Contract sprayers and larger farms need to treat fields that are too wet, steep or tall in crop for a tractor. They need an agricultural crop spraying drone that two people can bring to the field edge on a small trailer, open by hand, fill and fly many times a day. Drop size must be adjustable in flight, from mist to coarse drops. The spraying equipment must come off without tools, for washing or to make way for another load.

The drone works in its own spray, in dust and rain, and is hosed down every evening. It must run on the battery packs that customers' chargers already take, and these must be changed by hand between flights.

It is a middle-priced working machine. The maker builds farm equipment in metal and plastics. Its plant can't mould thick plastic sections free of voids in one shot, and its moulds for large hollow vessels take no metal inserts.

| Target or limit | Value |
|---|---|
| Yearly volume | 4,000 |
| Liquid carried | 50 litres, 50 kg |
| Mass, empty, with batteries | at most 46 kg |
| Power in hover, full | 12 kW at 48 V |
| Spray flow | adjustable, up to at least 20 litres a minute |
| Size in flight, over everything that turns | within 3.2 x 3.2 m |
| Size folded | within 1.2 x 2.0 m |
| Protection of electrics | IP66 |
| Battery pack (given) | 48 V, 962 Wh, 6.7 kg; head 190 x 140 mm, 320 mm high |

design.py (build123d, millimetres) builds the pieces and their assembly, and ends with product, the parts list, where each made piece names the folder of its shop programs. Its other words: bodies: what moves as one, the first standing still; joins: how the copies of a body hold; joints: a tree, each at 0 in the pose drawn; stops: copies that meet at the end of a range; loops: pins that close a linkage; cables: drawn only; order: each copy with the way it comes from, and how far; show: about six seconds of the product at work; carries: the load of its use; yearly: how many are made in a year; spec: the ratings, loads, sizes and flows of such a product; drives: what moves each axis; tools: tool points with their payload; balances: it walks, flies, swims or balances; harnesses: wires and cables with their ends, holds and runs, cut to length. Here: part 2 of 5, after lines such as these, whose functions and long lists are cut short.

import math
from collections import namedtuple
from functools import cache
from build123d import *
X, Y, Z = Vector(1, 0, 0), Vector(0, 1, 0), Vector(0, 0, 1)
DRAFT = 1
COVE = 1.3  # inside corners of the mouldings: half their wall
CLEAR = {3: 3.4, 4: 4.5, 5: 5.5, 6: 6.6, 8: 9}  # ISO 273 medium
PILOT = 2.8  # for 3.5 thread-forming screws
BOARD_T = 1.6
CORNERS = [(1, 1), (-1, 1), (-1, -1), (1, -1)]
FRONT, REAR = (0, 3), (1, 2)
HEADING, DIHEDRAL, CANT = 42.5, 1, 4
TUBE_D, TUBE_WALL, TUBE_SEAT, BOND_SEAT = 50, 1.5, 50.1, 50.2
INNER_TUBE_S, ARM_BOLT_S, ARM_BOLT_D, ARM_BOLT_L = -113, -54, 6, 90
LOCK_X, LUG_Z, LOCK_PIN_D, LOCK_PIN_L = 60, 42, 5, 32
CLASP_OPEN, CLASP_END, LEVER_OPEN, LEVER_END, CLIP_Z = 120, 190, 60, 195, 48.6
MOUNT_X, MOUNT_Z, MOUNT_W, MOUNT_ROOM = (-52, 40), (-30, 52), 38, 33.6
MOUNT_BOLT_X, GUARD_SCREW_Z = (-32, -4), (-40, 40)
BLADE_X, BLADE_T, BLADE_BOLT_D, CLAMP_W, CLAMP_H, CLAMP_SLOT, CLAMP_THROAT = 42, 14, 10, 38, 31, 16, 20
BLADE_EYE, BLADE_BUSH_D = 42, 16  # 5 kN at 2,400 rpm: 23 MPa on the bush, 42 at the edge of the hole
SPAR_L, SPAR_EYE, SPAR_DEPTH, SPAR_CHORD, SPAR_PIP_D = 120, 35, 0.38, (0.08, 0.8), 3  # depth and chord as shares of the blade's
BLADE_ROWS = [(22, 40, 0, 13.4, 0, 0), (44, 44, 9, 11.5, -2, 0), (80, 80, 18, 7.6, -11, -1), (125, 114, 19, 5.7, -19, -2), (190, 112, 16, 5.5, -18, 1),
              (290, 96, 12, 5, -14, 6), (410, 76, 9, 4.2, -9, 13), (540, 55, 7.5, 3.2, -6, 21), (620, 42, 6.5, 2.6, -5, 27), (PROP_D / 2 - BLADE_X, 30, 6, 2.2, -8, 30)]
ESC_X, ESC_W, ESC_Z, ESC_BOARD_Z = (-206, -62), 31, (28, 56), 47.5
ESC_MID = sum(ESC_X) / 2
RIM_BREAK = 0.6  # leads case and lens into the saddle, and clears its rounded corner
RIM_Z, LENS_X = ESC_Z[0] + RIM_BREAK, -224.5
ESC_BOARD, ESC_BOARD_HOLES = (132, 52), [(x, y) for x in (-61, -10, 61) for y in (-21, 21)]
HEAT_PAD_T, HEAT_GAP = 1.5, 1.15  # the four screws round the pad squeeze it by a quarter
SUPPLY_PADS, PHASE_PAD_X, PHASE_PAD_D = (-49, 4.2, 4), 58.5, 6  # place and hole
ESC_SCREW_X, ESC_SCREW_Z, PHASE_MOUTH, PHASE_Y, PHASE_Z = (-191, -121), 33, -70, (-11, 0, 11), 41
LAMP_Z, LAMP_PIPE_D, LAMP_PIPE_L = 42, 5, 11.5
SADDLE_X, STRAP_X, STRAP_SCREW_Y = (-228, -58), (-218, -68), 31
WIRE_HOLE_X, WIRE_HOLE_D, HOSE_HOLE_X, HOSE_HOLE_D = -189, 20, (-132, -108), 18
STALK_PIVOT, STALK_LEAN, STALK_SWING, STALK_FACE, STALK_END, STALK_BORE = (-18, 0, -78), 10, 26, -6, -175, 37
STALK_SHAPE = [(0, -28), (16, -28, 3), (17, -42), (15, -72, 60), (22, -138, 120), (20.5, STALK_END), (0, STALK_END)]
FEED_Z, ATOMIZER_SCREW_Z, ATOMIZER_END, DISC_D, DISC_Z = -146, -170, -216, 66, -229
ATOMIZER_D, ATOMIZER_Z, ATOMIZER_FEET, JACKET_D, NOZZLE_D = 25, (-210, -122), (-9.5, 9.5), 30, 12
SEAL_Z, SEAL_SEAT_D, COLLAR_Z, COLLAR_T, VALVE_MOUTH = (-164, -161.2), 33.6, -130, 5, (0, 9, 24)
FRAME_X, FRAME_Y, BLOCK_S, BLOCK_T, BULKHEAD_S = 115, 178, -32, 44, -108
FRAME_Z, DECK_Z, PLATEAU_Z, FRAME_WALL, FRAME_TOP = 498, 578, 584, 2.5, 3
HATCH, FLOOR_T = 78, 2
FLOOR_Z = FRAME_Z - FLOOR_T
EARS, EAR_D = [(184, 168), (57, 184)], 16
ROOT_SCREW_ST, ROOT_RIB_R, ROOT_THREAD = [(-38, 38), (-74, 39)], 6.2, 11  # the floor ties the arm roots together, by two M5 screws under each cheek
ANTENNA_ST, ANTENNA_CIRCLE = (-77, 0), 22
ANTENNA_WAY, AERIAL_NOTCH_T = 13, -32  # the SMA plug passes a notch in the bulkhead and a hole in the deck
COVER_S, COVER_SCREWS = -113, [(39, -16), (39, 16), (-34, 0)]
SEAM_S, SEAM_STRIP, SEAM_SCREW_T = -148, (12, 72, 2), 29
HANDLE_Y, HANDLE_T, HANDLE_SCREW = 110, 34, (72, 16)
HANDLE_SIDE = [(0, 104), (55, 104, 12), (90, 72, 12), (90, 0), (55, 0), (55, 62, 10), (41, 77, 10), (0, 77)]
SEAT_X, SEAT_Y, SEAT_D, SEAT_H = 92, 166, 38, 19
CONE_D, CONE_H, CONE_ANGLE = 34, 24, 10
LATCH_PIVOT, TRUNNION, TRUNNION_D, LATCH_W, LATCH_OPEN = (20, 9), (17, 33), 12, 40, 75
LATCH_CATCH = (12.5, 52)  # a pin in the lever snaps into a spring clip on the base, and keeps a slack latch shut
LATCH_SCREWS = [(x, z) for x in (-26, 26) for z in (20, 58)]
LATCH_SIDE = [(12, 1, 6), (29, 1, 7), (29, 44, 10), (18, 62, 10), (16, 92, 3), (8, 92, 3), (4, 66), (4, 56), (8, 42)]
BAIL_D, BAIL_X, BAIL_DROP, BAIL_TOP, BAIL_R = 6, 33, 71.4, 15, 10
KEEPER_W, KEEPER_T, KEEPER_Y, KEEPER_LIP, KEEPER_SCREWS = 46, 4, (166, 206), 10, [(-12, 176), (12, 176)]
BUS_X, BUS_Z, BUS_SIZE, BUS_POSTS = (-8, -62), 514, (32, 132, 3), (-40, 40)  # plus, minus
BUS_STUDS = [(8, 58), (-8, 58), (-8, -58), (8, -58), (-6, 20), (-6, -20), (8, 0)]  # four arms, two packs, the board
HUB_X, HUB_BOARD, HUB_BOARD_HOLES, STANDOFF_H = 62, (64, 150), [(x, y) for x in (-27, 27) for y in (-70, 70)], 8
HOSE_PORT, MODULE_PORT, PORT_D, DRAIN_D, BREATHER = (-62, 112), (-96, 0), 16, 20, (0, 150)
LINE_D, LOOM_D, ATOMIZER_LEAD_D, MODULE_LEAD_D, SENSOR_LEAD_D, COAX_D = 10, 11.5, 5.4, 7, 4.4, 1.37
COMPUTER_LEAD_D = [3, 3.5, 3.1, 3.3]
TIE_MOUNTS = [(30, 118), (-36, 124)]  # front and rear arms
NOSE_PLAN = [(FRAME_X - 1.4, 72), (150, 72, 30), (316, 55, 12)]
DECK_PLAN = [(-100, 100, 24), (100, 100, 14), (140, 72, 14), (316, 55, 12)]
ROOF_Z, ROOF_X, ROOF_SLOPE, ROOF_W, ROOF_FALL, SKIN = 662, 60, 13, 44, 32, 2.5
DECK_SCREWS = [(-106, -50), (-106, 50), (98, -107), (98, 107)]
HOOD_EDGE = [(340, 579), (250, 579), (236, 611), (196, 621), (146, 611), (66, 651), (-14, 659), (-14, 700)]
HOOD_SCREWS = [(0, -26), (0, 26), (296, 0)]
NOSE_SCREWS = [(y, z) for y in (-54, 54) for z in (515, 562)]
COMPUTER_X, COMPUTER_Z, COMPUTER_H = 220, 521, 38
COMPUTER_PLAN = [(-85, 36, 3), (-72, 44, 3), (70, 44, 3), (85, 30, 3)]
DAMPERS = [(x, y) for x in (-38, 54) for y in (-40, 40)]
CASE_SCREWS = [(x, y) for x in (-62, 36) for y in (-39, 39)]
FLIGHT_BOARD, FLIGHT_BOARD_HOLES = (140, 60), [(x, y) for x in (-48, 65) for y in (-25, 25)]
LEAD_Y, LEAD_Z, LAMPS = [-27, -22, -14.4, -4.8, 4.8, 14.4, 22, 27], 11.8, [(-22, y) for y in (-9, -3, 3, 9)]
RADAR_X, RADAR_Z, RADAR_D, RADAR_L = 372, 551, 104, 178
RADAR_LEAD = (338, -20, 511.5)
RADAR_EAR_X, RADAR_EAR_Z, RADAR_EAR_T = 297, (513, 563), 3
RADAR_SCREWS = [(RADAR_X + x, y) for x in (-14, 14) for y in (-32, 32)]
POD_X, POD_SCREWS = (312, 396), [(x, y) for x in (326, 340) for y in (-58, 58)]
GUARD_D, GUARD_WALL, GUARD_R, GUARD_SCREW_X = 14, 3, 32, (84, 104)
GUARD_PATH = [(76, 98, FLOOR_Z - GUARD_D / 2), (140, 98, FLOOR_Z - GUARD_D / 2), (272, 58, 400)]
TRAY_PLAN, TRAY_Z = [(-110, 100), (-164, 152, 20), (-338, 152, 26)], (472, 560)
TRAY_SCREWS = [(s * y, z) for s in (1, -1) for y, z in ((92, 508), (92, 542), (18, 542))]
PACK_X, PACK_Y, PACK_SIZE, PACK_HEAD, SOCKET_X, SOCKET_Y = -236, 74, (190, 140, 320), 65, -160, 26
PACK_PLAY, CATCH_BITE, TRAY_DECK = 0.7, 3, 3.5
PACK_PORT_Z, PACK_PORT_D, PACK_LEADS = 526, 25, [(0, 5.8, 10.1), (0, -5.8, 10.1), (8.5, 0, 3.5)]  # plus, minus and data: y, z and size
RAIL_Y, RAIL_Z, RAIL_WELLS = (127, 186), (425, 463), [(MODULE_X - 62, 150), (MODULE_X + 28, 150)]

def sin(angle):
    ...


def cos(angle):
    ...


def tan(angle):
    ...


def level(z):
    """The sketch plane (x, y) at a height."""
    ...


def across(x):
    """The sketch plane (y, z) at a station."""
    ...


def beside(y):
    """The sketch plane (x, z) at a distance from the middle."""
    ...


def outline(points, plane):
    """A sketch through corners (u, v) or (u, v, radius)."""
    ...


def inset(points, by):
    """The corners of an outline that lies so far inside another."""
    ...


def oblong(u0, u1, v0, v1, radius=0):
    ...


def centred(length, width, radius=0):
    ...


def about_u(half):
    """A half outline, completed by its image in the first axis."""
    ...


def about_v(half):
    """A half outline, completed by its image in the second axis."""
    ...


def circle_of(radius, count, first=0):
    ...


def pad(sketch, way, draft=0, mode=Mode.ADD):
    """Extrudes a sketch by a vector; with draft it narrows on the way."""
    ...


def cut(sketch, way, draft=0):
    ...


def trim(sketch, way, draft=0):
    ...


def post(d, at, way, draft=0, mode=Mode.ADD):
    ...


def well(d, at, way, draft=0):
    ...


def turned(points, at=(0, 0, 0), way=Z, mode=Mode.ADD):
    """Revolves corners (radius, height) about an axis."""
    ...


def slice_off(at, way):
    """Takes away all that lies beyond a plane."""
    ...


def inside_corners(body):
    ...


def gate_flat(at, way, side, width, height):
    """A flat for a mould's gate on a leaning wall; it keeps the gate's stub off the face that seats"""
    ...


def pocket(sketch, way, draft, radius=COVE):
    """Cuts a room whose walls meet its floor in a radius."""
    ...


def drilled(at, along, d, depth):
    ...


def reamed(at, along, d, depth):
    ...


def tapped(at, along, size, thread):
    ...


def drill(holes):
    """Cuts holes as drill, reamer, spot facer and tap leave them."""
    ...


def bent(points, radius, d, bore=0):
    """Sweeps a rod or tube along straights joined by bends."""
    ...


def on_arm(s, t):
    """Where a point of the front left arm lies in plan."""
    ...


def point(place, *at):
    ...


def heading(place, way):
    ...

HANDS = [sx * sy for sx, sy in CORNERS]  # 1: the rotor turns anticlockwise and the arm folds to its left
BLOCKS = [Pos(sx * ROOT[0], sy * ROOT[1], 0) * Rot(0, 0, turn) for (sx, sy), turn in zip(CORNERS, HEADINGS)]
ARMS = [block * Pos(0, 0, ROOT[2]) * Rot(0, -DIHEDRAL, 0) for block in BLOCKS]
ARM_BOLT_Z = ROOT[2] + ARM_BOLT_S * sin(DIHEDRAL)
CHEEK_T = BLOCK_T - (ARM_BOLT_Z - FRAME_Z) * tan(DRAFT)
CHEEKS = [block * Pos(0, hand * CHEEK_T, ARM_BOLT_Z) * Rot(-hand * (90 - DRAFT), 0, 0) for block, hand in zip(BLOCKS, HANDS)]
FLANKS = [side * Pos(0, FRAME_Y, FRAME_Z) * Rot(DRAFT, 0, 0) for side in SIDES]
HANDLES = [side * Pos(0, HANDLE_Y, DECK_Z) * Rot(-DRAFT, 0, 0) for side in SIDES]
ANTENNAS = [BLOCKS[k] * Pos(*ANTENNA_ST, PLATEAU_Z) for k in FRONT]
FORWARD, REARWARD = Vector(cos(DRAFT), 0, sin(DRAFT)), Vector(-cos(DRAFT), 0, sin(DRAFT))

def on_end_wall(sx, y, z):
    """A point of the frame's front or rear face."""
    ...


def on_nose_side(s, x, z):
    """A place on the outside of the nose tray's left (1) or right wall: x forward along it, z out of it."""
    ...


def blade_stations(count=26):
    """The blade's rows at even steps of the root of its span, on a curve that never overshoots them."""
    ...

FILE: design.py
def aerofoil(x, chord, pitch, thick, sweep_y, rise, side, stretch=(0, 1)):
    """The upper (1) or lower (-1) line of a section, or its camber line (0), over a stretch of the chord from the leading edge; both edges keep a land of 1."""
    points = []
    for k in range(9):
        u = stretch[0] + (stretch[1] - stretch[0]) * ((1 - cos(22.5 * k)) / 4 + k / 16)
        half = 0.5 + (thick - 1) * 1.3 * math.sqrt(u) * (1 - u)
        camber = 0.16 * chord * u * (1 - u) * min(pitch / 6, 1)
        points.append(Vector(x, sweep_y + (0.5 - u) * chord, rise + (0.45 - u) * chord * tan(pitch) + camber + side * half))
    return Edge.make_spline(points, parameters=list(range(9)))


def blade_body(rows, eye, depth=1, stretch=(0, 1)):
    """Aerofoil and eye; depth is a share of the blade's thickness."""
    sections = []
    for row in rows:
        upper, lower = aerofoil(*row, depth, stretch), aerofoil(*row, -depth, stretch)
        sections.append(Face(Wire([upper, Edge.make_line(upper @ 1, lower @ 1), lower, Edge.make_line(lower @ 0, upper @ 0)])))
    loft(sections)
    for way in (Z, -Z):
        pad(outline(about_u([(-eye / 2, eye / 2, eye / 2 - 1), (BLADE_ROWS[0][0] + 0.5, eye / 2)]), level(0)), way * depth * BLADE_T / 2, DRAFT)


@cache
def whole_blade():
    with BuildPart(mode=Mode.PRIVATE) as blade:
        blade_body(blade_stations(), BLADE_EYE)
        well(BLADE_BUSH_D - 0.08, (0, 0, -BLADE_T), Z * 2 * BLADE_T)
    return blade.part


@cache
def spar_room():
    """The thick root is moulded in two shots, so that it is free of voids. The first is a spar, which the pivot's pin and its pips hold in the blade's mould"""
    rows = [row for row in blade_stations() if row[0] < SPAR_L]
    with BuildPart(mode=Mode.PRIVATE) as spar:
        blade_body(rows, SPAR_EYE, SPAR_DEPTH, SPAR_CHORD)
        for way, turn, row in ((Z, 0, rows[-2]), (-Z, 60, rows[-3])):
            for at in (*circle_of(SPAR_EYE / 2 - 4.5, 3, turn), *(aerofoil(*row, 0, SPAR_CHORD) @ u for u in (0.2, 0.8))):
                post(SPAR_PIP_D, Vector(at), way * BLADE_T, 2)
    return spar.part


@cache
def make_spar_ccw():
    with BuildPart() as spar:
        add(spar_room())
        add(whole_blade(), mode=Mode.INTERSECT)
    return spar.part


def make_spar_cw():
    with BuildPart() as spar:
        add(make_spar_ccw())
        mirror(about=Plane.XZ, mode=Mode.REPLACE)
    return spar.part


SPAR_SCAR = outline(oblong(-1.1, 1.1, -0.1, 1.6), across(-SPAR_EYE / 2 - 0.1))  # the stub of the spar's gate


@cache
def make_blade_ccw():
    with BuildPart() as blade:
        add(whole_blade())
        add(spar_room(), mode=Mode.SUBTRACT)
        cut(SPAR_SCAR, X)
    return blade.part


def make_blade_cw():
    with BuildPart() as blade:
        add(make_blade_ccw())
        mirror(about=Plane.XZ, mode=Mode.REPLACE)
    return blade.part


# Speed controllers

ESC_SCREWS = [(Vector(x, s * (ESC_W + 3), ESC_SCREW_Z), Y * s) for s in (1, -1) for x in ESC_SCREW_X]
ESC_HOLES = [*(tapped(at - way * 3.1, -way, 3, 5.5) for at, way in ESC_SCREWS), *(tapped((ESC_MID + x, y, ESC_BOARD_Z), Z, 3, 5.4) for x, y in ESC_BOARD_HOLES),
             reamed((ESC_X[0], 0, LAMP_Z), X, LAMP_PIPE_D, 5)]
PHASE_NOTCH = about_v([(18.5, ESC_Z[0] - 1), (17, PHASE_Z + 6, 4)])


@cache
def controller_casting():
    (x0, x1), (z0, z1) = ESC_X, ESC_Z
    plan = oblong(x0, x1, -ESC_W, ESC_W, 5)
    with BuildPart() as case:
        pad(outline(plan, level(RIM_Z)), Z * (z1 - RIM_Z), DRAFT)
        pad(outline(plan, level(RIM_Z)), -Z * RIM_BREAK, 45)
        cut(outline(inset(plan, 2.2), level(z0)), Z * (z1 - z0 - 2.5), 2)
        for x, y in ESC_BOARD_HOLES:
            post(8.5, (ESC_MID + x, y, z1 - 2), -Z * (z1 - 2 - ESC_BOARD_Z), 3)
        pad(outline(oblong(ESC_MID - 2, ESC_MID + 52, -22, 22, 3), level(z1 - 2)), -Z * (z1 - 2 - HEAT_GAP - ESC_BOARD_Z), 4)  # the transistors' heat goes up through this land
        for at, way in ESC_SCREWS:  # ribs behind the saddle's screws
            pad(outline(oblong(at.X - 5, at.X + 5, way.Y * (ESC_W - 4.3), way.Y * (ESC_W - 0.8)), level(z1 - 2)), -Z * (z1 - z0 - 2.5), 2)
        cut(outline(PHASE_NOTCH, across(x1 - 4)), X * 5)
        pins = [outline(oblong(x - 1.6, x + 1.6, y - 2.2, y + 2.2), level(z1)) for x in range(x1 - 84, x1 - 4, 6) for y in range(-24, 25, 8)]
        for x in range(x0 + 6, x1 - 90, 9):
            pad(outline(oblong(x - 3.3, x + 3.3, -28, 28), level(z1)), Z * 3.5, 8)
        extrude(pins, 6, taper=4)
    return case.part


def make_controller_case():
    with BuildPart() as case:
        add(controller_casting())
        drill(ESC_HOLES)
    return case.part


def make_thermal_pad():
    with BuildPart() as sheet:
        pad(outline(centred(52, 42, 3), level(0)), Z * HEAT_PAD_T)
    return sheet.part


def make_phase_socket():
    """Takes the motor's three 8 mm bullet plugs"""
    x, top = ESC_MID + PHASE_PAD_X, ESC_BOARD_Z - BOARD_T
    with BuildPart() as socket:
        pad(outline(oblong(-16.2, 16.2, 2 * PHASE_Z - top, top, 1), across(PHASE_MOUTH)), -X * 11)
        for y in PHASE_Y:
            post(PHASE_PAD_D - 0.2, (x, y, top), Z * 2.4)
            well(8, (PHASE_MOUTH, y, PHASE_Z), -X * 10)
    return socket.part


SADDLE_TOP = 38
SADDLE_HOLES = [drilled(at, -way, CLEAR[3], 4) for at, way in ESC_SCREWS]


@cache
def saddle_moulding():
    x0, x1 = SADDLE_X
    plan = oblong(x0, x1, -ESC_W - 3.1, ESC_W + 3.1, 7)
    with BuildPart() as saddle:
        pad(outline(plan, level(ESC_Z[0])), Z * (SADDLE_TOP - ESC_Z[0]), DRAFT)
        pad(outline(plan, level(ESC_Z[0])), -Z * 20, 4)
        for x in range(-176, -135, 13):
            pad(outline(oblong(x - 1.3, x + 1.3, -ESC_W - 5.5, ESC_W + 5.5), level(ESC_Z[0])), -Z * 18, 1.5)
        pocket(outline(inset(plan, 2.6), level(SADDLE_TOP)), -Z * (SADDLE_TOP - ESC_Z[0]), DRAFT)
        pocket(outline(inset(plan, 3.6), level(8)), Z * (TUBE_D / 2 + 0.5 - 8), DRAFT)
        for x in STRAP_X:
            for s in (1, -1):
                post(8, (x, s * STRAP_SCREW_Y, ESC_Z[0]), -Z * (ESC_Z[0] - 1), DRAFT)
                well(PILOT, (x, s * STRAP_SCREW_Y, 1), Z * (ESC_Z[0] - 3), 0.5)
        well(TUBE_D, (x0 - 1, 0, 0), X * (x1 - x0 + 2))
        well(WIRE_HOLE_D, (WIRE_HOLE_X, 0, ESC_Z[0]), -Z * 4)
        cut(outline(oblong(x1 - 6, x1 + 2, -18, 18), level(SADDLE_TOP)), -Z * 4, 10)
    return saddle.part


def make_controller_saddle():
    with BuildPart() as saddle:
        add(saddle_moulding())
        drill(SADDLE_HOLES)
    return saddle.part


STRAP_EAR = 4


def make_saddle_strap():
    with BuildPart() as strap:
        post(TUBE_D + 5, (-10, 0, 0), X * 20)
        pad(outline(centred(20, 80), level(0)), -Z * STRAP_EAR)
        trim(outline(centred(16, 2 * STRAP_SCREW_Y + 10, 4), level(0)), -Z * 30, DRAFT)
        well(TUBE_D, (-10, 0, 0), X * 20)
        for s in (1, -1):
            well(4, (0, s * STRAP_SCREW_Y, 0), -Z * STRAP_EAR, DRAFT)
    return strap.part


def make_lamp_pipe():
    """Its slanted end turns the light of the board's lamp toward the lens"""
    with BuildPart() as pipe:
        post(LAMP_PIPE_D + 0.06, (0, 0, 0), X * LAMP_PIPE_L)
        slice_off((LAMP_PIPE_L - 2, 0, 0), Vector(1, 0, -1))
    return pipe.part


def make_arm_lamp_lens():
    plan = oblong(LENS_X, ESC_X[0], -ESC_W, ESC_W, 4.5)
    with BuildPart() as lens:
        pad(outline(plan, level(RIM_Z)), Z * (32 - RIM_BREAK), DRAFT)
        pad(outline(plan, level(RIM_Z)), -Z * RIM_BREAK, 45)
        slice_off((LENS_X, 0, 51.4), Vector(-1, 0, 1.2))
        with BuildPart(mode=Mode.SUBTRACT):
            pad(outline(inset(plan, 2), level(ESC_Z[0])), Z * 30, DRAFT)
            slice_off((LENS_X, 0, 48.8), Vector(-1, 0, 1.2))
        fillet(inside_corners(lens), COVE)
    return lens.part


# Atomizers: z runs up the stalk from its pivot.

BRACKET_TOP = MOUNT_Z[0] - STALK_PIVOT[2]
BRACKET_T = 4.5
BRACKET_HOLES = [hole for x in MOUNT_BOLT_X for hole in [drilled((x - STALK_PIVOT[0], 0, BRACKET_TOP), -Z, CLEAR[5], 6)]]


@cache
def bracket_moulding():
    side = about_v([(27, BRACKET_TOP + 2), (24, 26, 20), (29, 4, 24), (22, -26, 18)])
    with BuildPart() as bracket:
        pad(outline(side, beside(STALK_FACE)), -Y * 14, DRAFT)
        cut(outline(about_v([(23, BRACKET_TOP - BRACKET_T, 2), (21, 26, 23), (26, 4, 21), (19.6, -23, 15)]), beside(STALK_FACE - 14)), Y * 10, 2)
        pad(outline(oblong(-26, 26, BRACKET_TOP - BRACKET_T - 0.05, BRACKET_TOP + 2), beside(STALK_FACE)), Y * 22, 0.5)
        slice_off((0, 0, BRACKET_TOP), Z)
        well(8.3, (0, STALK_FACE, 0), -Y * 4, 0.5)
    return bracket.part


def make_stalk_bracket():
    with BuildPart() as bracket:
        add(bracket_moulding())
        drill(BRACKET_HOLES)
    return bracket.part


FEED_FACE, STALK_SEAMS = 27, [(17.2, -97), (20.1, -124)]
STALK_HOLES = [*(drilled((s * 20.7, 0, ATOMIZER_SCREW_Z), -X * s, 3.1, 4) for s in (1, -1)), tapped((0, FEED_FACE, FEED_Z), -Y, 12, 15)]


def stalk_bore():
    with BuildPart(mode=Mode.PRIVATE) as bore:
        turned([(0, -31), (12.3, -31, 2), (12.8, -76), (16.8, COLLAR_Z + COLLAR_T), (17.15, SEAL_Z[1]), (STALK_BORE / 2 - 0.13, SEAL_Z[1], 0.5), (STALK_BORE / 2, STALK_END + 1),
                (STALK_BORE / 2 + 0.5, STALK_END), (0, STALK_END)])
    return bore.part


@cache
def stalk_moulding():
    head = about_v([(18, 24, 16), (26, -2, 22), (13, -31)])
    with BuildPart() as stalk:
        pad(outline(head, beside(0)), Y * 10, DRAFT)
        pad(outline(head, beside(0)), Y * STALK_FACE, DRAFT)
        pocket(outline(inset([(x, z, *(r or [6])) for x, z, *r in head], 3.5), beside(10)), -Y * 12, 2, 1.8)
        for s in (1, -1):  # ribs keep the nut from turning
            pad(outline(oblong(-5, 5, s * 6.65, s * 9.4), beside(STALK_FACE + 4)), Y * 6, 0.6)
        turned(STALK_SHAPE)
        for z in (-48, -55, -62):
            turned([(14, z + 2.5), (17.3, z + 1), (17.3, z - 1), (14, z - 2.5)])
        post(19, (0, 17, FEED_Z), Y * (FEED_FACE - 17), 2)
        add(stalk_bore(), mode=Mode.SUBTRACT)
        for r, z in STALK_SEAMS:
            turned([(r, z), (r + 2, z + 1.5), (r + 2, z - 1.5)], mode=Mode.SUBTRACT)
        cut(outline(oblong(-4.2, 4.2, COLLAR_Z + COLLAR_T, -84, 4), beside(24)), -Y * 14, DRAFT)  # lets the motor's lead out, and rain
        well(9.6, (0, FEED_FACE, FEED_Z), -Y * 14, DRAFT)
        well(8.3, (0, STALK_FACE, 0), Y * 4, 0.5)
    return stalk.part


def make_stalk():
    with BuildPart() as stalk:
        add(stalk_moulding())
        drill(STALK_HOLES)
    return stalk.part


def make_stalk_knob():
    with BuildPart() as knob:
        turned([(0, -20), (4, -20), (4, 0), (12, 0), (12, 11), (22, 11), (22, 17, 2), (0, 17)])
        pad(outline(centred(9, 38, 3), level(17)), Z * 9, 8)
    return knob.part


def tube_socket(mouth, depth):
    """A push-in socket that opens upward, with the sleeve that supports a soft tube from within."""
    well(LINE_D + 0.1, mouth, -Z * 16)
    post(7.4, mouth, -Z * 16)
    well(6.2, mouth, -Z * depth)


def make_drip_valve():
    """Elbow with a diaphragm valve: its thread points to -y; its socket, for 10 mm tube to ISO 14743, up."""
    with BuildPart() as valve:
        turned([(0, -9), (6, -9), (6, 0), (10, 0), (10, 17), (12, 17), (12, 23, 2), (0, 23)], way=Y)
        post(15.5, VALVE_MOUTH, -Z * VALVE_MOUTH[2])
        well(8, (0, -9, 0), Y * 23)
        tube_socket(VALVE_MOUTH, VALVE_MOUTH[2])
    return valve.part


SPIGOT_R, NOZZLE_FLOOR = STALK_BORE / 2 - 0.15, ATOMIZER_END + 2.8
FEED_HOLES = [drilled((s * SPIGOT_R, 0, ATOMIZER_SCREW_Z), -X * s, 2.3, 4.4) for s in (1, -1)]


@cache
def feed_moulding():
    """The liquid runs down between its ribs, past the motor that it cools, and out round the shaft onto the disc."""
    top, r = SEAL_Z[1] + 4, SEAL_SEAT_D / 2
    with BuildPart() as housing:
        turned([(0, top), (r - 0.4, top), (r - 0.06, top - 1), (r, SEAL_Z[0]), (SPIGOT_R - 0.12, SEAL_Z[0]), (SPIGOT_R, STALK_END), (19.6, STALK_END), (19.5, STALK_END - 6), (18.5, STALK_END - 7),
                (18.2, ATOMIZER_END + 8), (17.7, ATOMIZER_END + 7.5), (17.65, ATOMIZER_END + 4), (17.15, ATOMIZER_END + 3.5), (17.1, ATOMIZER_END), (0, ATOMIZER_END)])
        with BuildPart(mode=Mode.SUBTRACT):
            post(JACKET_D + 1, (0, 0, top), Z * (NOZZLE_FLOOR - top), 0.6)
            for s, x in zip((-1, 1), ATOMIZER_FEET):
                cut(outline(oblong(s * (ATOMIZER_D / 2 + 0.05), s * 20, -3.2, 3.2), level(NOZZLE_FLOOR)), Z * (top - NOZZLE_FLOOR), 0.55)
                cut(outline(oblong(x - s * 3, s * 20, -3, 3, 2), level(NOZZLE_FLOOR)), Z * (ATOMIZER_Z[0] - NOZZLE_FLOOR), DRAFT)
        well(NOZZLE_D, (0, 0, ATOMIZER_END), Z * (NOZZLE_FLOOR - ATOMIZER_END), DRAFT)
        for x in ATOMIZER_FEET:
            well(CLEAR[3], (x, 0, ATOMIZER_Z[0]), Z * (ATOMIZER_END - ATOMIZER_Z[0]))
    return housing.part


def make_feed_housing():
    with BuildPart() as housing:
        add(feed_moulding())
        drill(FEED_HOLES)
    return housing.part


def make_motor_collar():
    """Keeps the stalk dry above the feed; the pressure pushes it tighter into the taper"""
    return ring(ATOMIZER_D - 0.8, 34.4, COLLAR_T)


def make_atomizer_motor():
    foot, top = ATOMIZER_Z
    with BuildPart() as motor:
        turned([(0, top), (ATOMIZER_D / 2, top, 1.5), (ATOMIZER_D / 2, foot), (2.55, foot), (2.55, ATOMIZER_END + 20), (0, ATOMIZER_END + 20)])
        for x in ATOMIZER_FEET:
            well(3, (x, 0, foot), Z * 5)
    return motor.part


def make_atomizer_shaft():
    with BuildPart() as shaft:
        post(5, (0, 0, DISC_Z + 2), Z * (ATOMIZER_END + 18 - DISC_Z))
        cut(outline(oblong(2, 4, -3, 3), level(DISC_Z)), Z * 11)
        well(3, (0, 0, DISC_Z), Z * 10)
    return shaft.part


def make_atomizer_disc():
    r = DISC_D / 2
    with BuildPart() as disc:
        turned([(1.7, 0), (r, 0), (r - 0.1, 2), (5.2, 2), (4.9, 10), (1.7, 10)])
        for turn in range(0, 360, 15):
            pad(outline(oblong(17 if turn % 30 else 15, r - 0.6, -0.7, 0.7), level(2).rotated((0, 0, turn))), Z * 4, 2)
        with BuildPart(mode=Mode.SUBTRACT):
            post(5.2, (0, 0, 10), -Z * 8, 0.5)
            slice_off((2.02, 0, 2), Vector(cos(0.6), 0, -sin(0.6)))
    return disc.part


# Centre frame

def frame_plan(wall=0.0, end=0.0, flank=0.0, front=0.0, notch=14):
    """The frame's outline, or with wall thicknesses that of its room."""
    s, t, x, y = BLOCK_S - end, BLOCK_T - wall, FRAME_X - front, FRAME_Y - flank
    inner, outer = on_arm(s, -t), on_arm(s, t)
    quarter = [(x, inner[1] - (inner[0] - x) * tan(HEADING), notch), (*inner, 9 - wall), (*outer, 9 - wall), (outer[0] - (outer[1] - y) / tan(HEADING), y, notch)]
    return about_u(about_v(quarter))


FLOOR_SCREWS = [(sx * x, sy * y) for sx, sy in CORNERS for x, y in EARS]
ROOT_SCREWS = [tuple(point(block, s, side * t, 0))[:2] for block in BLOCKS for side in (1, -1) for s, t in ROOT_SCREW_ST]
HANDLE_SCREWS = [(s * HANDLE_SCREW[0], HANDLE_SCREW[1]) for s in (1, -1)]
ANTENNA_SCREWS = circle_of(ANTENNA_CIRCLE, 3, 60)
EAR_H = 6
DECK_TAPS = [*((x, y, 4) for x, y in DECK_SCREWS), *((*tuple(point(handle, x, y, 0))[:2], 5) for handle in HANDLES for x, y in HANDLE_SCREWS)]
FRAME_HOLES = [
    *(tapped((x, y, FRAME_Z), Z, 4, EAR_H + 1.5) for x, y in FLOOR_SCREWS),
    *(tapped((x, y, FRAME_Z), Z, 5, ROOT_THREAD) for x, y in ROOT_SCREWS),
    *(tapped((x, y, DECK_Z), -Z, 4, 10) for x, y in DECK_SCREWS),
    *(tapped(point(handle, x, y, 0.28), heading(handle, -Z), 5, 10) for handle in HANDLES for x, y in HANDLE_SCREWS),
    *(tapped(point(block, SEAM_S, s * SEAM_SCREW_T, DECK_Z), -Z, 3, 8) for block in BLOCKS for s in (1, -1)),
    *(tapped(point(antenna, x, y, 0), -Z, 4, 8) for antenna in ANTENNAS for x, y in ANTENNA_SCREWS),
    *(drilled(antenna.position, -Z, ANTENNA_WAY, 7) for antenna in ANTENNAS),
    *(reamed(point(block, ARM_BOLT_S, s * CHEEK_T, ARM_BOLT_Z), heading(block, -Y * s), ARM_BOLT_D, 7) for block in BLOCKS for s in (1, -1)),
    *(tapped(point(cheek, COVER_S + u, v, 0), heading(cheek, -Z), 4, 9) for cheek in CHEEKS for u, v in COVER_SCREWS),
    *(tapped(point(flank, x, 0, z), heading(flank, -Y), 5, 11) for flank in FLANKS for x, z in LATCH_SCREWS),
    *(tapped(on_end_wall(1, y, z), -FORWARD, 5, 11) for y, z in NOSE_SCREWS),
    *(tapped(on_end_wall(-1, y, z), -REARWARD, 5, 11) for y, z in TRAY_SCREWS),
    *(drilled(on_end_wall(-1, s * PACK_Y, PACK_PORT_Z), -REARWARD, PACK_PORT_D, 6) for s in (1, -1))]
SCREW_RIBS = [  # plan and lowest screw of the ribs behind the latches, the nose and the tray
    *((oblong(x - 6, x + 6, s * (FRAME_Y - 8), s * FRAME_Y, 2), FRAME_Z + z) for s in (1, -1) for x, z in LATCH_SCREWS[::2]),
    *((oblong(s * (FRAME_X - 8), s * FRAME_X, y - 6, y + 6, 2), min(z for v, z in screws if v == y)) for s, screws in ((1, NOSE_SCREWS), (-1, TRAY_SCREWS)) for y in dict(screws))]
HATCH_PLAN = centred(2 * HATCH, 2 * HATCH, 16)
WINDOW = [(-40, FRAME_Z - 1), (40, FRAME_Z - 1), (36, 548, 8), (-36, 548, 8)]  # the computer's leads pass here


@cache
def frame_casting():
    height = DECK_Z - FRAME_Z
    with BuildPart() as frame:
        pad(outline(frame_plan(), level(FRAME_Z)), Z * height, DRAFT)
        chamfer(frame.edges().group_by(Axis.Z)[-1], 6)
        for block in BLOCKS:
            pad(block * outline(oblong(-114, BLOCK_S - 8.5, -35.5, 35.5, 12), level(DECK_Z)), Z * (PLATEAU_Z - DECK_Z), 45)
        for k in REAR:  # blank seats where the front corners carry the antennas
            post(54, point(BLOCKS[k], *ANTENNA_ST, PLATEAU_Z), Z * 1, 20)
        for x, y in FLOOR_SCREWS:
            post(EAR_D, (x, y, FRAME_Z), Z * EAR_H, 3)
        with BuildPart(mode=Mode.SUBTRACT) as room:
            pad(outline(frame_plan(FRAME_WALL, 4, 3.4, 3), level(FRAME_Z)), Z * (height - FRAME_TOP), 1.2)
            chamfer(room.edges().group_by(Axis.Z)[-1], 4)
            for block in BLOCKS:
                pad(block * outline(oblong(-103, BLOCK_S - 12, -31, 31, 8), level(DECK_Z - FRAME_TOP)), Z * 4, 30)
                with BuildPart(mode=Mode.SUBTRACT):  # the bulkhead that carries the tube's inner end
                    pad(block * outline(oblong(BULKHEAD_S - 2.8, BULKHEAD_S + 2.8, -BLOCK_T - 2, BLOCK_T + 2), level(DECK_Z)), -Z * height, 1.1)
            for block, hand in zip(BLOCKS, HANDS):  # ribs behind the flank covers' screws and over the root screws
                u, v = COVER_SCREWS[2]
                rib = oblong(COVER_S + u - 5, COVER_S + u + 5, hand * (BLOCK_T - 8), hand * BLOCK_T, 2)
                cut(block * outline(rib, level(DECK_Z)), -Z * (DECK_Z - ARM_BOLT_Z - v + 5), 1.2)
                for side in (1, -1):
                    for s, t in ROOT_SCREW_ST:
                        rib = oblong(s - ROOT_RIB_R, s + ROOT_RIB_R, side * (t - ROOT_RIB_R), side * (BLOCK_T + ROOT_RIB_R), 5.5)
                        cut(block * outline(rib, level(DECK_Z)), -Z * height, 1.2)
            for rib, lowest in SCREW_RIBS:
                cut(outline(rib, level(DECK_Z)), -Z * (DECK_Z - lowest + 6), 1.2)
            for x, y, size in DECK_TAPS:
                well(12, (x, y, DECK_Z), -Z * 7, 5)
            for block in BLOCKS:
                for s in (1, -1):
                    well(8, point(block, SEAM_S, s * SEAM_SCREW_T, DECK_Z), -Z * 5, 5)
        for x, y in ROOT_SCREWS:  # cored leads for the taps
            well(3.7, (x, y, FRAME_Z), Z * 9, 3)
        for k in FRONT:
            t = AERIAL_NOTCH_T * HANDS[k]
            cut(BLOCKS[k] * outline([(t - 7, FRAME_Z), (t + 7, FRAME_Z), (t + 5, FRAME_Z + 11, 4), (t - 5, FRAME_Z + 11, 4)], across(BULKHEAD_S - 4)), heading(BLOCKS[k], X) * 8)
        cut(outline(WINDOW, across(FRAME_X - 8)), X * 10)
        cut(outline(inset(HATCH_PLAN, 0.5), level(DECK_Z)), -Z * FRAME_TOP, 3)
    return frame.part


def make_centre_frame():
    with BuildPart() as frame:
        add(frame_casting())
        cut(outline(HATCH_PLAN, level(DECK_Z)), -Z * FRAME_TOP)
        for arm in ARMS:
            well(BOND_SEAT, point(arm, BLOCK_S + 2, 0, 0), heading(arm, X) * (BULKHEAD_S - BLOCK_S - 7))
        drill(FRAME_HOLES)
    return frame.part


WINDOW_GLAND = Pos(FRAME_X, 0, FRAME_Z) * Rot(0, -DRAFT, 0) * Pos(0, 0, -FRAME_Z)
GLAND_T, GLAND_UPPER, GLAND_LOWER = 4, COMPUTER_Z + LEAD_Z, 508.4


def make_window_gland():
    """Shuts the power bay off from the vented nose. It is slit to each hole"""
    with BuildPart() as gland:
        pad(outline(inset(WINDOW, -0.3), across(0)), -X * GLAND_T)
        slice_off((0, 0, FRAME_Z - 0.2), -Z)
        for y, d in zip(LEAD_Y[2:6], COMPUTER_LEAD_D):
            well(d, (0, y, GLAND_UPPER), -X * GLAND_T)
        for spots, z, d in ((LEAD_Y[::7], GLAND_UPPER, 1.5), ((RADAR_LEAD[1], POD_PORT[1]), GLAND_LOWER, SENSOR_LEAD_D)):
            for y in spots:
                well(d, (0, y, z), -X * GLAND_T)
    return gland.part


def make_hatch_plug():
    """Its rim is squeezed into the milled hatch and its bead springs out underneath"""
    with BuildPart() as lid:
        pad(outline(inset(HATCH_PLAN, -4), level(0)), Z * 1.5)
        pad(outline(inset(HATCH_PLAN, -0.4), level(0)), -Z * FRAME_TOP)
        pad(outline(inset(HATCH_PLAN, -0.9), level(-FRAME_TOP)), -Z * 2, 30)
        cut(outline(inset(HATCH_PLAN, 2.6), level(0)), -Z * (FRAME_TOP + 2))
    return lid.part


SEATS = [(sx * SEAT_X, sy * SEAT_Y) for sx, sy in CORNERS]
BUS_FEET = [(x, y) for x in BUS_X for y in BUS_POSTS]
HUB_FEET = [(HUB_X + x, y) for x, y in HUB_BOARD_HOLES]
PORTS = [(HOSE_PORT[0], HOSE_PORT[1]), (HOSE_PORT[0], -HOSE_PORT[1]), MODULE_PORT]
POD_PORT = (250, 0)  # it also drains the nose
GUARD_SCREWS = [(x, s * GUARD_PATH[0][1]) for x in GUARD_SCREW_X for s in (1, -1)]
DAMPER_FEET = [(COMPUTER_X + x, y) for x, y in DAMPERS]
TIE_FEET = [(TIE_MOUNTS[sx < 0][0], sy * TIE_MOUNTS[sx < 0][1]) for sx, sy in CORNERS]
FLOOR_HOLES = [(x, y, d) for spots, d in ((FLOOR_SCREWS, CLEAR[4]), (ROOT_SCREWS, CLEAR[5]), (SEATS, 6.4), (BUS_FEET, CLEAR[5]), (HUB_FEET, 4.2), (PORTS, PORT_D), ([POD_PORT], DRAIN_D + 4), (GUARD_SCREWS + POD_SCREWS, 5.4),
                                          (DAMPER_FEET, CLEAR[4]), (TIE_FEET, 5), ([BREATHER], 6.4), ([(152, -33), (152, 33), (208, 0)], 50), (RADAR_SCREWS, CLEAR[5])) for x, y in spots]


def make_floor_plate():
    with BuildPart() as floor:
        with BuildSketch(level(FLOOR_Z)) as plan:
            add(outline(frame_plan(), Plane.XY))
            add(outline(about_u([(FRAME_X - 5, 74), (350, 68, 10), (RADAR_X + 24, 46, 10)]), Plane.XY))
            with Locations(FLOOR_SCREWS):
                Circle(EAR_D / 2)
        extrude(plan.sketch, FLOOR_T, dir=Z)
        for x, y, d in FLOOR_HOLES:
            well(d, (x, y, FLOOR_Z), Z * FLOOR_T)
    return floor.part


COVER_PLAN = about_u([(46, 22, 4), (22, 30, 20), (-42, 30, 4)])
COVER_GATE = ((-10, COVER_PLAN[2][1], 0), Y, Z, 4, 1.3)

def make_flank_cover():
    with BuildPart() as cover:
        pad(outline(COVER_PLAN, level(0)), Z * 4.5, 20)
        gate_flat(*COVER_GATE)
        cut(outline(inset(COVER_PLAN, 3), level(0)), Z * 2, 10)
        pad(outline(oblong(-26, 30, -2, 2, 1.8), level(4.5)), Z * 1.5, 20)
        for u, v in COVER_SCREWS:
            post(9, (u, v, 2.5), -Z * 2.5, 3)
            well(4.6, (u, v, 4.5), -Z * 4.5, DRAFT)
    return cover.part


SEAM_GATE = ((SEAM_STRIP[0] / 2, 0, 0), X, Z, 3, 1.3)


def make_seam_strip():
    """Lies across the root of each corner block."""
    length, width, thickness = SEAM_STRIP
    with BuildPart() as strip:
        pad(outline(centred(length, width, 5), level(0)), Z * thickness, 10)
        gate_flat(*SEAM_GATE)
        for s in (1, -1):
            well(CLEAR[3] + 0.2, (0, s * SEAM_SCREW_T, 0), Z * thickness)
    return strip.part


BUMPER_H, BUMPER_FLOOR = 11, 4.2  # the arm bolt's shoulder ends inside the far cheek, so that its nut clamps


def make_corner_bumper():
    with BuildPart() as bumper:
        pad(outline(oblong(-11, 11, -38, 38, 5), level(0)), Z * BUMPER_H, 2)
        pad(outline(oblong(5, 15, -32, 32, 2), level(0)), Z * 2.5, 2)
        for v in range(-26, 27, 13):
            pad(outline(oblong(9, 14.5, v - 1, v + 1), level(2)), Z * 6, 2)
        cut(outline(oblong(-8, 8, -35, 35, 3), level(BUMPER_H)), -Z * (BUMPER_H - BUMPER_FLOOR), 2)
        well(6.7, (0, 0, BUMPER_FLOOR), -Z * BUMPER_FLOOR, DRAFT)
    return bumper.part


HANDLE_FOOT = 4.2
HANDLE_HOLES = [hole for x, y in HANDLE_SCREWS for hole in (drilled((x, y, 0.3), Z, CLEAR[5], 6), drilled((x, y, 94), -Z, 9, 18))]


@cache
def handle_moulding():
    outer, inner = about_v(HANDLE_SIDE[1:4]), about_v(HANDLE_SIDE[4:7])
    side = [*outer[3:], *outer[:3], *inner]
    with BuildPart() as handle:
        pad(outline(side, beside(0)), Y * HANDLE_T, DRAFT)
        fillet([e for e in handle.edges().group_by(Axis.Y)[-1] if e.center().Z > 2], 4)
        with BuildPart(mode=Mode.SUBTRACT):
            pad(outline(inset(side, 2.6), beside(0)), Y * (HANDLE_T - 3), DRAFT)
            slice_off((0, HANDLE_SCREW[1], HANDLE_FOOT - 0.04), Vector(0, sin(0.55), -cos(0.55)))
            for rib in [*(oblong(x - 1.3, x + 1.3, 70, 110) for x in (-30, 0, 30))]:
                cut(outline(rib, beside(HANDLE_T)), -Y * (HANDLE_T - 3), 0.6)
        fillet(inside_corners(handle), COVE)
    return handle.part


def make_handle():
    with BuildPart() as handle:
        add(handle_moulding())
        drill(HANDLE_HOLES)
    return handle.part


SEAT_FLOOR = 4
SEAT_MOUTH = CONE_D - 2 * (FLOOR_Z - SEAT_H - RAIL_Z[1]) * tan(CONE_ANGLE)
SEAT_GATE = ((SEAT_D / 2, 0, 0), X, -Z, 2.5, 2.5)


def make_module_seat():
    with BuildPart() as seat:
        post(SEAT_D, (0, 0, 0), -Z * SEAT_H, 4)
        gate_flat(*SEAT_GATE)
        well(SEAT_MOUTH, (0, 0, -SEAT_H), Z * (SEAT_H - SEAT_FLOOR), CONE_ANGLE)
        well(CLEAR[5], (0, 0, 0), -Z * SEAT_FLOOR)
    return seat.part


# Module latches: x along the flank, y out of it, z up from the frame's lower edge.

LATCH_CLIP = Pos(0, *LATCH_CATCH) * Rot(100, 0, 0) * Pos(0, 0, -LUG_Z)
CLIP_SEAT = point(LATCH_CLIP, 0, 0, CLIP_Z)
LATCH_BASE_HOLES = [reamed((15.5, *LATCH_PIVOT), -X, 5, 33), drilled(CLIP_SEAT, heading(LATCH_CLIP, Z), 1.9, 7)]


@cache
def latch_base_casting():
    with BuildPart() as base:
        pad(outline(about_v([(18, 1, 3), (32, 13, 6), (32, 65, 6)]), beside(0)), Y * 4, 3)
        for s in (1, -1):
            with BuildPart():
                pad(outline(oblong(s * 9.5, s * 16, 0, 24), beside(3)), Y * 25, 1.2)
                trim(outline([(3, 2.5), (25.2, 3.8, 5), (25.2, 12.5, 4), (3, 21)], across(-20)), X * 40)
        with BuildPart():
            post(8, (0, 4, CLIP_SEAT.Z), Y * 3, 5)
            slice_off(CLIP_SEAT, heading(LATCH_CLIP, -Z))
        for x, z in LATCH_SCREWS:
            well(5.8, (x, 4, z), -Y * 4, 3)
    return base.part


def make_latch_base():
    with BuildPart() as base:
        add(latch_base_casting())
        drill(LATCH_BASE_HOLES)
    return base.part


def make_latch_lever():
    with BuildPart() as lever:
        pad(outline(LATCH_SIDE, across(-LATCH_W / 2)), X * LATCH_W)
        with BuildPart(mode=Mode.SUBTRACT):
            pad(outline(oblong(-16.6, 16.6, -10, 100), beside(0)), Y * 30, 0.6)
            trim(outline([(0, -5), (26, -5), (26, 43, 7), (15, 61, 12), (13.3, 88.5), (0, 89.5)], across(-20)), X * 40)
        for z in (72, 77, 82):
            pad(outline(oblong(-9, 9, z - 1.2, z + 1.2, 1), beside(16)), Y * 2.4, 5)
        pad(outline(about_v([(11, 9, 1), (8, 24, 3)]), beside(28.8)), Y * 1.2, 30)
        well(4.95, (-LATCH_W / 2, *LATCH_CATCH), X * LATCH_W)
        well(5.25, (-LATCH_W / 2, *LATCH_PIVOT), X * LATCH_W)
        well(TRUNNION_D + 0.2, (-LATCH_W / 2, *TRUNNION), X * LATCH_W)
    return lever.part


TRUNNION_L = 2 * BAIL_X + 14
BAIL_SWING, CLIP_X, CLIP_GROOVE = 1.7, LATCH_W / 2 + 0.1, (9, 1.2)
TRUNNION_HOLES = [drilled((s * BAIL_X, 0, TRUNNION_D / 2), -Z, BAIL_D + 0.8, TRUNNION_D + 1) for s in (1, -1)]


def make_trunnion():
    with BuildPart() as trunnion:
        post(TRUNNION_D, (-TRUNNION_L / 2, 0, 0), X * TRUNNION_L)
        for s in (1, -1):  # grooves for DIN 6799 9
            turned(oblong(CLIP_GROOVE[0] / 2, TRUNNION_D, CLIP_X, CLIP_X + CLIP_GROOVE[1]), way=X * s, mode=Mode.SUBTRACT)
        drill(TRUNNION_HOLES)
    return trunnion.part


BAIL_PATH = [(-BAIL_X, 0, BAIL_TOP), (-BAIL_X, 0, -BAIL_DROP), (BAIL_X, 0, -BAIL_DROP), (BAIL_X, 0, BAIL_TOP)]


def make_bail():
    with BuildPart() as bail:
        bent(BAIL_PATH, BAIL_R, BAIL_D)
    return bail.part


def make_keeper():
    (y0, y1), z, t = KEEPER_Y, RAIL_Z[1], KEEPER_T
    with BuildPart() as keeper:
        pad(outline([(y0, z), (y0, z + t), (y1, z + t, 2 * t), (y1, z - KEEPER_LIP), (y1 - t, z - KEEPER_LIP), (y1 - t, z, t)], across(-KEEPER_W / 2)), X * KEEPER_W)
        for x, y in KEEPER_SCREWS:
            well(CLEAR[5], (x, y, z), Z * t)
    return keeper.part


def make_bus_bar():
    with BuildPart() as bar:
        pad(outline(centred(*BUS_SIZE[:2]), level(0)), Z * BUS_SIZE[2])
        drill(BUS_HOLES)
    return bar.part


BUS_HOLES = [*(drilled((0, y, BUS_SIZE[2]), -Z, CLEAR[5], 4) for y in BUS_POSTS), *(drilled((x, y, BUS_SIZE[2]), -Z, 6.4, 4) for x, y in BUS_STUDS)]


AERIAL_MOUTH, RADIO_SIZE = 4, (90, 14, 9)


def make_antenna():
    with BuildPart() as antenna:
        turned([(0, AERIAL_MOUTH), (ANTENNA_WAY / 2, AERIAL_MOUTH), (ANTENNA_WAY / 2, 0), (28, 0), (28, 6, 1), (17, 6, 1), (16.5, 20), (15, 22), (14, 70, 1.5), (0, 70)])
        for turn in range(0, 360, 120):
            pad(Rot(0, 0, turn) * outline([(14, 5), (26, 5), (26, 9), (14, 21)], beside(-5)), heading(Rot(0, 0, turn), Y) * 10)
        for x, y in ANTENNA_SCREWS:
            well(CLEAR[4], (x, y, 0), Z * 6)
    return antenna.part


def make_radio_antenna():
    with BuildPart() as antenna:
        pad(outline(centred(*RADIO_SIZE[:2], 2), level(0)), Z * RADIO_SIZE[2])
    return antenna.part


# Nose

NOSE_WALL = 3.5
RADAR_EARS = [on_nose_side(s, RADAR_EAR_X, z) for s in (1, -1) for z in RADAR_EAR_Z]
NOSE_HOLES = [*(drilled(on_end_wall(1, y, z), FORWARD, CLEAR[5], 5) for y, z in NOSE_SCREWS), drilled((NOSE_PLAN[-1][0], *RADAR_LEAD[1:]), -X, 12, 6),
              *(drilled(ear.position, heading(ear, -Z), CLEAR[4], 4) for ear in RADAR_EARS)]
NOSE_WINDOW = oblong(-36, 36, 504, 548, 8)
LOUVRES = [oblong(*span, z - 1.2, z + 1.2, 1) for span in ((192, 238), (160, 186)) for z in range(556, 572, 5)]


@cache
def nose_moulding():
    plan, depth = about_u(NOSE_PLAN), DECK_Z - FRAME_Z
    with BuildPart() as nose:
        pad(outline(plan, level(DECK_Z)), -Z * depth, DRAFT)
        room = [(max(x, plan[0][0] + NOSE_WALL), y, r) for x, y, r in inset(plan, SKIN)]
        cut(outline(room, level(DECK_Z)), -Z * (depth - SKIN), DRAFT)
        fillet(inside_corners(nose), COVE)
        for x, y in DAMPER_FEET:
            well(CLEAR[4], (x, y, FRAME_Z), Z * SKIN)
        well(DRAIN_D + 12, (*POD_PORT, FRAME_Z), Z * SKIN, DRAFT)
        cut(outline(NOSE_WINDOW, across(FRAME_X - 3)), X * 8)
        for louvre in LOUVRES:
            cut(outline(louvre, beside(-80)), Y * 160)
    return nose.part


def make_nose_tray():
    with BuildPart() as nose:
        add(nose_moulding())
        drill(NOSE_HOLES)
    return nose.part


def roof(plan, foot, lift, draft=6):
    """A body on a plan, under the ridge and the two shoulders of the canopy raised by lift."""
    with BuildPart(mode=Mode.PRIVATE) as body:
        pad(outline([p[:2] for p in plan], level(foot)), Z * 92, draft)
        x, y, z = ROOF_X + lift * tan(ROOF_SLOPE / 2), ROOF_W + lift * tan(ROOF_FALL / 2), ROOF_Z + lift
        for slope in (0, ROOF_SLOPE):
            for s in (0, 1, -1):
                slice_off((x, s * y, z), Vector(tan(slope), s * tan(ROOF_FALL), 1))
        fillet([e for e in body.edges() if e.bounding_box().max.Z > foot + 1], 9 + lift)
    return body.part


def roof_height(x):
    return ROOF_Z - max(x - ROOF_X, 0) * tan(ROOF_SLOPE)


SERVICE_OPENING = oblong(130, 280, -36, 36, 10)
DECK_GATE = ((DECK_PLAN[-1][0], 0, DECK_Z), X, Z, 12, 2)  # behind the hood


def make_deck_cover():
    plan = about_u(DECK_PLAN)
    with BuildPart() as deck:
        add(roof(plan, DECK_Z, 0))
        gate_flat(*DECK_GATE)
        for x, y in DECK_SCREWS:
            pad(outline(oblong(x - 6, x + 10, y - 6, y + 6, 4) if x < 0 else oblong(x - 6, x + 6, y - math.copysign(12, y), y + math.copysign(5, y), 4), level(DECK_Z)), Z * 3, 3)
        add(roof(inset(plan, SKIN), DECK_Z, -SKIN), mode=Mode.SUBTRACT)
        for x, y in DECK_SCREWS:
            well(CLEAR[4], (x, y, DECK_Z), Z * 3)
        cut(outline(SERVICE_OPENING, level(ROOF_Z)), -Z * 60, DRAFT)
        for x, y in HOOD_SCREWS:
            post(7.5, (x, y, roof_height(x) - 1.2), -Z * 10, DRAFT)
            well(PILOT, (x, y, roof_height(x) + 1), -Z * 13)
    return deck.part


HOOD_GAP, HOOD_LAND = 0.3, 1.2
HOOD_PLAN = [(-40, 116), (130, 116), (236, 68), (320, 58.5)]


def hood_seat(x):
    return roof_height(x) + HOOD_GAP + SKIN + 1.4


def hood_shoulder(x, z):
    """Where the outside of the hood's left shoulder lies in plan at a height."""
    return x, ROOF_W + (roof_height(x) + (HOOD_GAP + SKIN) / cos(ROOF_FALL) - z) / tan(ROOF_FALL)


def make_hood():
    plan = about_u(HOOD_PLAN)
    rim = [hood_shoulder(x, z + HOOD_LAND) for x, z in HOOD_EDGE[:-1]]
    with BuildPart() as hood:
        add(roof(plan, DECK_Z - 2, HOOD_GAP + SKIN))
        for x, y in HOOD_SCREWS:
            post(11, (x, y, hood_seat(x) - 3), Z * 3, 15)
        add(roof(inset(plan, SKIN), DECK_Z - 2, HOOD_GAP), mode=Mode.SUBTRACT)
        trim(outline([*HOOD_EDGE, (HOOD_EDGE[0][0], HOOD_EDGE[-1][1])], beside(-130)), Y * 260)
        trim(outline(about_u(rim), level(DECK_Z)), Z * 100)  # the shoulders end in a land, and not in a feather edge
        for x, y in HOOD_SCREWS:
            well(4, (x, y, hood_seat(x)), -Z * 6, DRAFT)
    return hood.part


CASE_WALL, CASE_FLOOR = 2.2, 2
CASE_HOLES = [*(tapped((x, y, CASE_FLOOR), Z, 3, 7) for x, y in CASE_SCREWS), *(drilled((x, y, COMPUTER_H + 1), -Z, 3, 8) for x, y in LAMPS)]
GLAND_FACE = [(-31.5, CASE_FLOOR), (31.5, CASE_FLOOR), (30, 24, 3), (-30, 24, 3)]


@cache
def computer_casting():
    plan, top = about_u(COMPUTER_PLAN), COMPUTER_H - 3
    with BuildPart() as case:
        pad(outline(plan, level(CASE_FLOOR)), Z * (top - CASE_FLOOR), 1.5)
        for s in (1, -1):
            slice_off((0, s * 33, top), Vector(0, s, 1))
        with BuildPart(mode=Mode.SUBTRACT):
            pad(outline([p[:2] for p in inset(plan, CASE_WALL)], level(CASE_FLOOR)), Z * (top - CASE_FLOOR - CASE_WALL), 2)
            for s in (1, -1):
                slice_off((0, s * 33, top - 3.2), Vector(0, s, 1))
            for x, y in DAMPERS:
                well(20, (x, y, top), -Z * top, 2)
            for x, y in CASE_SCREWS:
                well(8.2, (x, y, top), -Z * top, 1.5)
        for x, y in DAMPERS:  # scallops over the damper screws
            cut(outline(oblong(x - 7.5, x + 7.5, y - math.copysign(7.5, y), y + math.copysign(20, y), 7), level(top)), -Z * top, 2)
        for y in range(-30, 31, 6):
            pad(outline(oblong(-10, 80 - max(abs(y) - 24, 0), y - 1.2, y + 1.2), level(top)), Z * 6, 3)
        for y in range(-24, 25, 6):
            pad(outline(oblong(-81, -51 if abs(y) < 20 else -14, y - 1.2, y + 1.2), level(top)), Z * 4, 3)
        pad(outline(oblong(-48, -14, -17, 17, 3), level(top)), Z * 4, 3)
        cut(outline(GLAND_FACE, across(-90)), X * 10)
    return case.part


def make_computer_case():
    with BuildPart() as case:
        add(computer_casting())
        drill(CASE_HOLES)
    return case.part


COMPUTER_FLOOR_HOLES = [(x, y, d) for spots, d in ((DAMPERS, CLEAR[4]), (CASE_SCREWS, CLEAR[3]), (FLIGHT_BOARD_HOLES, 4.2)) for x, y in spots]


def make_computer_floor():
    with BuildPart() as floor:
        pad(outline(about_u(COMPUTER_PLAN), level(0)), Z * CASE_FLOOR)
        for x, y, d in COMPUTER_FLOOR_HOLES:
            well(d, (x, y, 0), Z * CASE_FLOOR)
    return floor.part


def make_lead_gland():
    with BuildPart() as gland:
        pad(outline(GLAND_FACE, across(-87)), X * 6)
        for y in LEAD_Y:
            well(2 if abs(y) > 20 else 3.6, (-87, y, LEAD_Z), X * 6)
    return gland.part


def make_radar():
    """Its ears are bolted to the nose tray's walls, and its foot braces the floor plate's tongue for the pod."""
    r = RADAR_D / 2
    with BuildPart() as radar:
        turned([(0, -RADAR_L / 2), (r, -RADAR_L / 2, 5), (r, -RADAR_L / 2 + 20), (r - 1, -RADAR_L / 2 + 20.5), (r, -RADAR_L / 2 + 21), (r, RADAR_L / 2, 6), (0, RADAR_L / 2)], (RADAR_X, 0, RADAR_Z), Y)
        pad(outline(oblong(RADAR_X - 22, RADAR_X + 22, -42, 42, 5), level(FRAME_Z)), Z * 14)
        for s in (1, -1):
            side = on_nose_side(s, RADAR_EAR_X, sum(RADAR_EAR_Z) / 2)
            pad(side * outline(oblong(-8, 58, -33, 33, 6), level(0)), heading(side, Z) * RADAR_EAR_T)
        for ear in RADAR_EARS:
            well(CLEAR[4], point(ear, 0, 0, -1), heading(ear, Z) * (RADAR_EAR_T + 2))
        for x, y in RADAR_SCREWS:
            well(5, (x, y, FRAME_Z), Z * 11)
    return radar.part


def make_sensor_pod():
    """Terrain radar with the forward and the downward camera."""
    (x0, x1), top = POD_X, FLOOR_Z
    with BuildPart() as pod:
        pad(outline(oblong(x0 + 6, x0 + 36, -66, 66, 5), level(top)), -Z * 4)
        pad(outline(about_v([(50, top - 7, 2), (68, top - 22, 4), (68, top - 56, 6)]), across(x0 + 36)), X * (x1 - x0 - 36))
        pad(outline(oblong(x0, x0 + 40, -50, 50, 6), level(top - 2)), -Z * 60)
        pad(outline(oblong(-8, 66, top - 72, top - 30, 6), across(x0 + 34)), X * (x1 - x0 - 28))
        cut(outline(oblong(14, 44, top - 66, top - 36, 3), across(x1 + 6)), -X * 2)
        pad(outline(oblong(x1 - 36, x1 - 4, 14, 46, 5), level(top - 70)), -Z * 14, 5)
        cut(outline(oblong(-60, -16, top - 52, top - 30, 3), across(x1)), -X * 2)
        post(16, (x1 - 2, -38, top - 41), X * 6)
        well(11, (x1 + 4, -38, top - 41), -X * 1.5)
        well(14, (x1 - 20, 30, top - 84), Z * 1.5)
        for s in (1, -1):  # the heads of its case screws
            for x in (x1 - 8, x1 - 40):
                turned([(0, 0), (2.8, 0), (2.8, 1.5, 1.2), (1, 1.5), (1, 0.5), (0, 0.5)], (x, s * 68, top - 40), Y * s)
        for x, y in POD_SCREWS:
            well(CLEAR[4], (x, y, top), -Z * 4)
    return pod.part


NOSE_GUARD_PATH = [*GUARD_PATH, *((x, -y, z) for x, y, z in GUARD_PATH[::-1])]
NOSE_GUARD_HOLES = [drilled((x, y, FLOOR_Z - GUARD_D), Z, CLEAR[4], GUARD_D + 1) for x, y in GUARD_SCREWS]


def make_nose_guard():
    with BuildPart() as guard:
        bent(NOSE_GUARD_PATH, GUARD_R, GUARD_D, GUARD_D - 2 * GUARD_WALL)
        drill(NOSE_GUARD_HOLES)
    return guard.part


# Battery bay

TRAY_WALL, TRAY_FRONT, TRAY_KNEE, TRAY_RISE = 2.3, 5, -205, 9
PACK_BODY, SOCKET_BODY = oblong(-91, 57, -66, 66, 22), centred(15, 31, 3)
PACK_WAY = inset(PACK_BODY, -PACK_PLAY)
WAY_BACK, GUIDE_H = PACK_WAY[0][0], 56
PACK_GUIDES = [  # a web between the packs, and ribs that guide each on all four sides
    oblong(-350, -150, -1.4, 1.4),
    *(oblong(x - 1.2, x + 1.2, -160, 160) for x in (-292, -214)),
    *(oblong(-350, -100, s * PACK_Y + v * 38 - 1.2, s * PACK_Y + v * 38 + 1.2) for s, v in CORNERS)]
TRAY_HOLES = [*(drilled(on_end_wall(-1, y, z), REARWARD, CLEAR[5], 5) for y, z in TRAY_SCREWS), *(drilled(on_end_wall(-1, s * PACK_Y, PACK_PORT_Z), REARWARD, PACK_PORT_D, 5) for s in (1, -1))]
SOCKET_SCREWS = [(SOCKET_X, s * PACK_Y + v * SOCKET_Y) for s in (1, -1) for v in (1, -1)]


@cache
def tray_moulding():
    plan, (z0, z1) = about_u(TRAY_PLAN), TRAY_Z
    with BuildPart() as tray:
        pad(outline(plan, level(z0)), Z * (z1 - z0), DRAFT)
        slice_off(on_end_wall(-1, 0, z1), -REARWARD)
        with BuildPart(mode=Mode.SUBTRACT):
            pad(outline(inset(plan, TRAY_WALL), level(z0)), Z * (z1 - z0 - TRAY_DECK), DRAFT)
            slice_off(on_end_wall(-1, 0, z1) + REARWARD * TRAY_FRONT, Vector(cos(0.6), 0, sin(0.6)))
            for rib in PACK_GUIDES:
                cut(outline(rib, level(z1)), -Z * GUIDE_H, 0.6)
        fillet([e for e in inside_corners(tray) if abs(e.center().Z - z1 + GUIDE_H) > 0.1], COVE)
        slice_off((TRAY_KNEE, 0, z0), Vector(-sin(TRAY_RISE), 0, -cos(TRAY_RISE)))
        for y in (-147.5, 0, 147.5):  # guides for the packs' heads
            with BuildPart():
                pad(outline(oblong(-320, -230, y - 2.2, y + 2.2), level(z1)), Z * 50, DRAFT)
                trim(outline([(-312, z1), (-310, z1 + 36, 5), (-270, z1 + 50, 8), (-256, z1)], beside(y - 5)), Y * 10)
        fillet([e for e in inside_corners(tray) if e.center().Z > z1 - 1], COVE / 2)
        for s in (1, -1):
            for way in (Z * TRAY_DECK, -Z * GUIDE_H):
                cut(Pos(PACK_X, s * PACK_Y) * outline(PACK_WAY, level(z1 - TRAY_DECK)), way, -0.6)
            cut(Pos(PACK_X, s * PACK_Y) * outline(inset(PACK_WAY, -1), level(z1)), -Z * 1.5, 40)
            cut(Pos(SOCKET_X, s * PACK_Y) * outline(inset(SOCKET_BODY, -0.5), level(z1)), -Z * TRAY_DECK, DRAFT)
        for x, y in SOCKET_SCREWS:
            post(7.5, (x, y, z1 - 3), -Z * 8, DRAFT)
            well(PILOT, (x, y, z1), -Z * 11)
    return tray.part


def make_battery_tray():
    with BuildPart() as tray:
        add(tray_moulding())
        drill(TRAY_HOLES)
    return tray.part
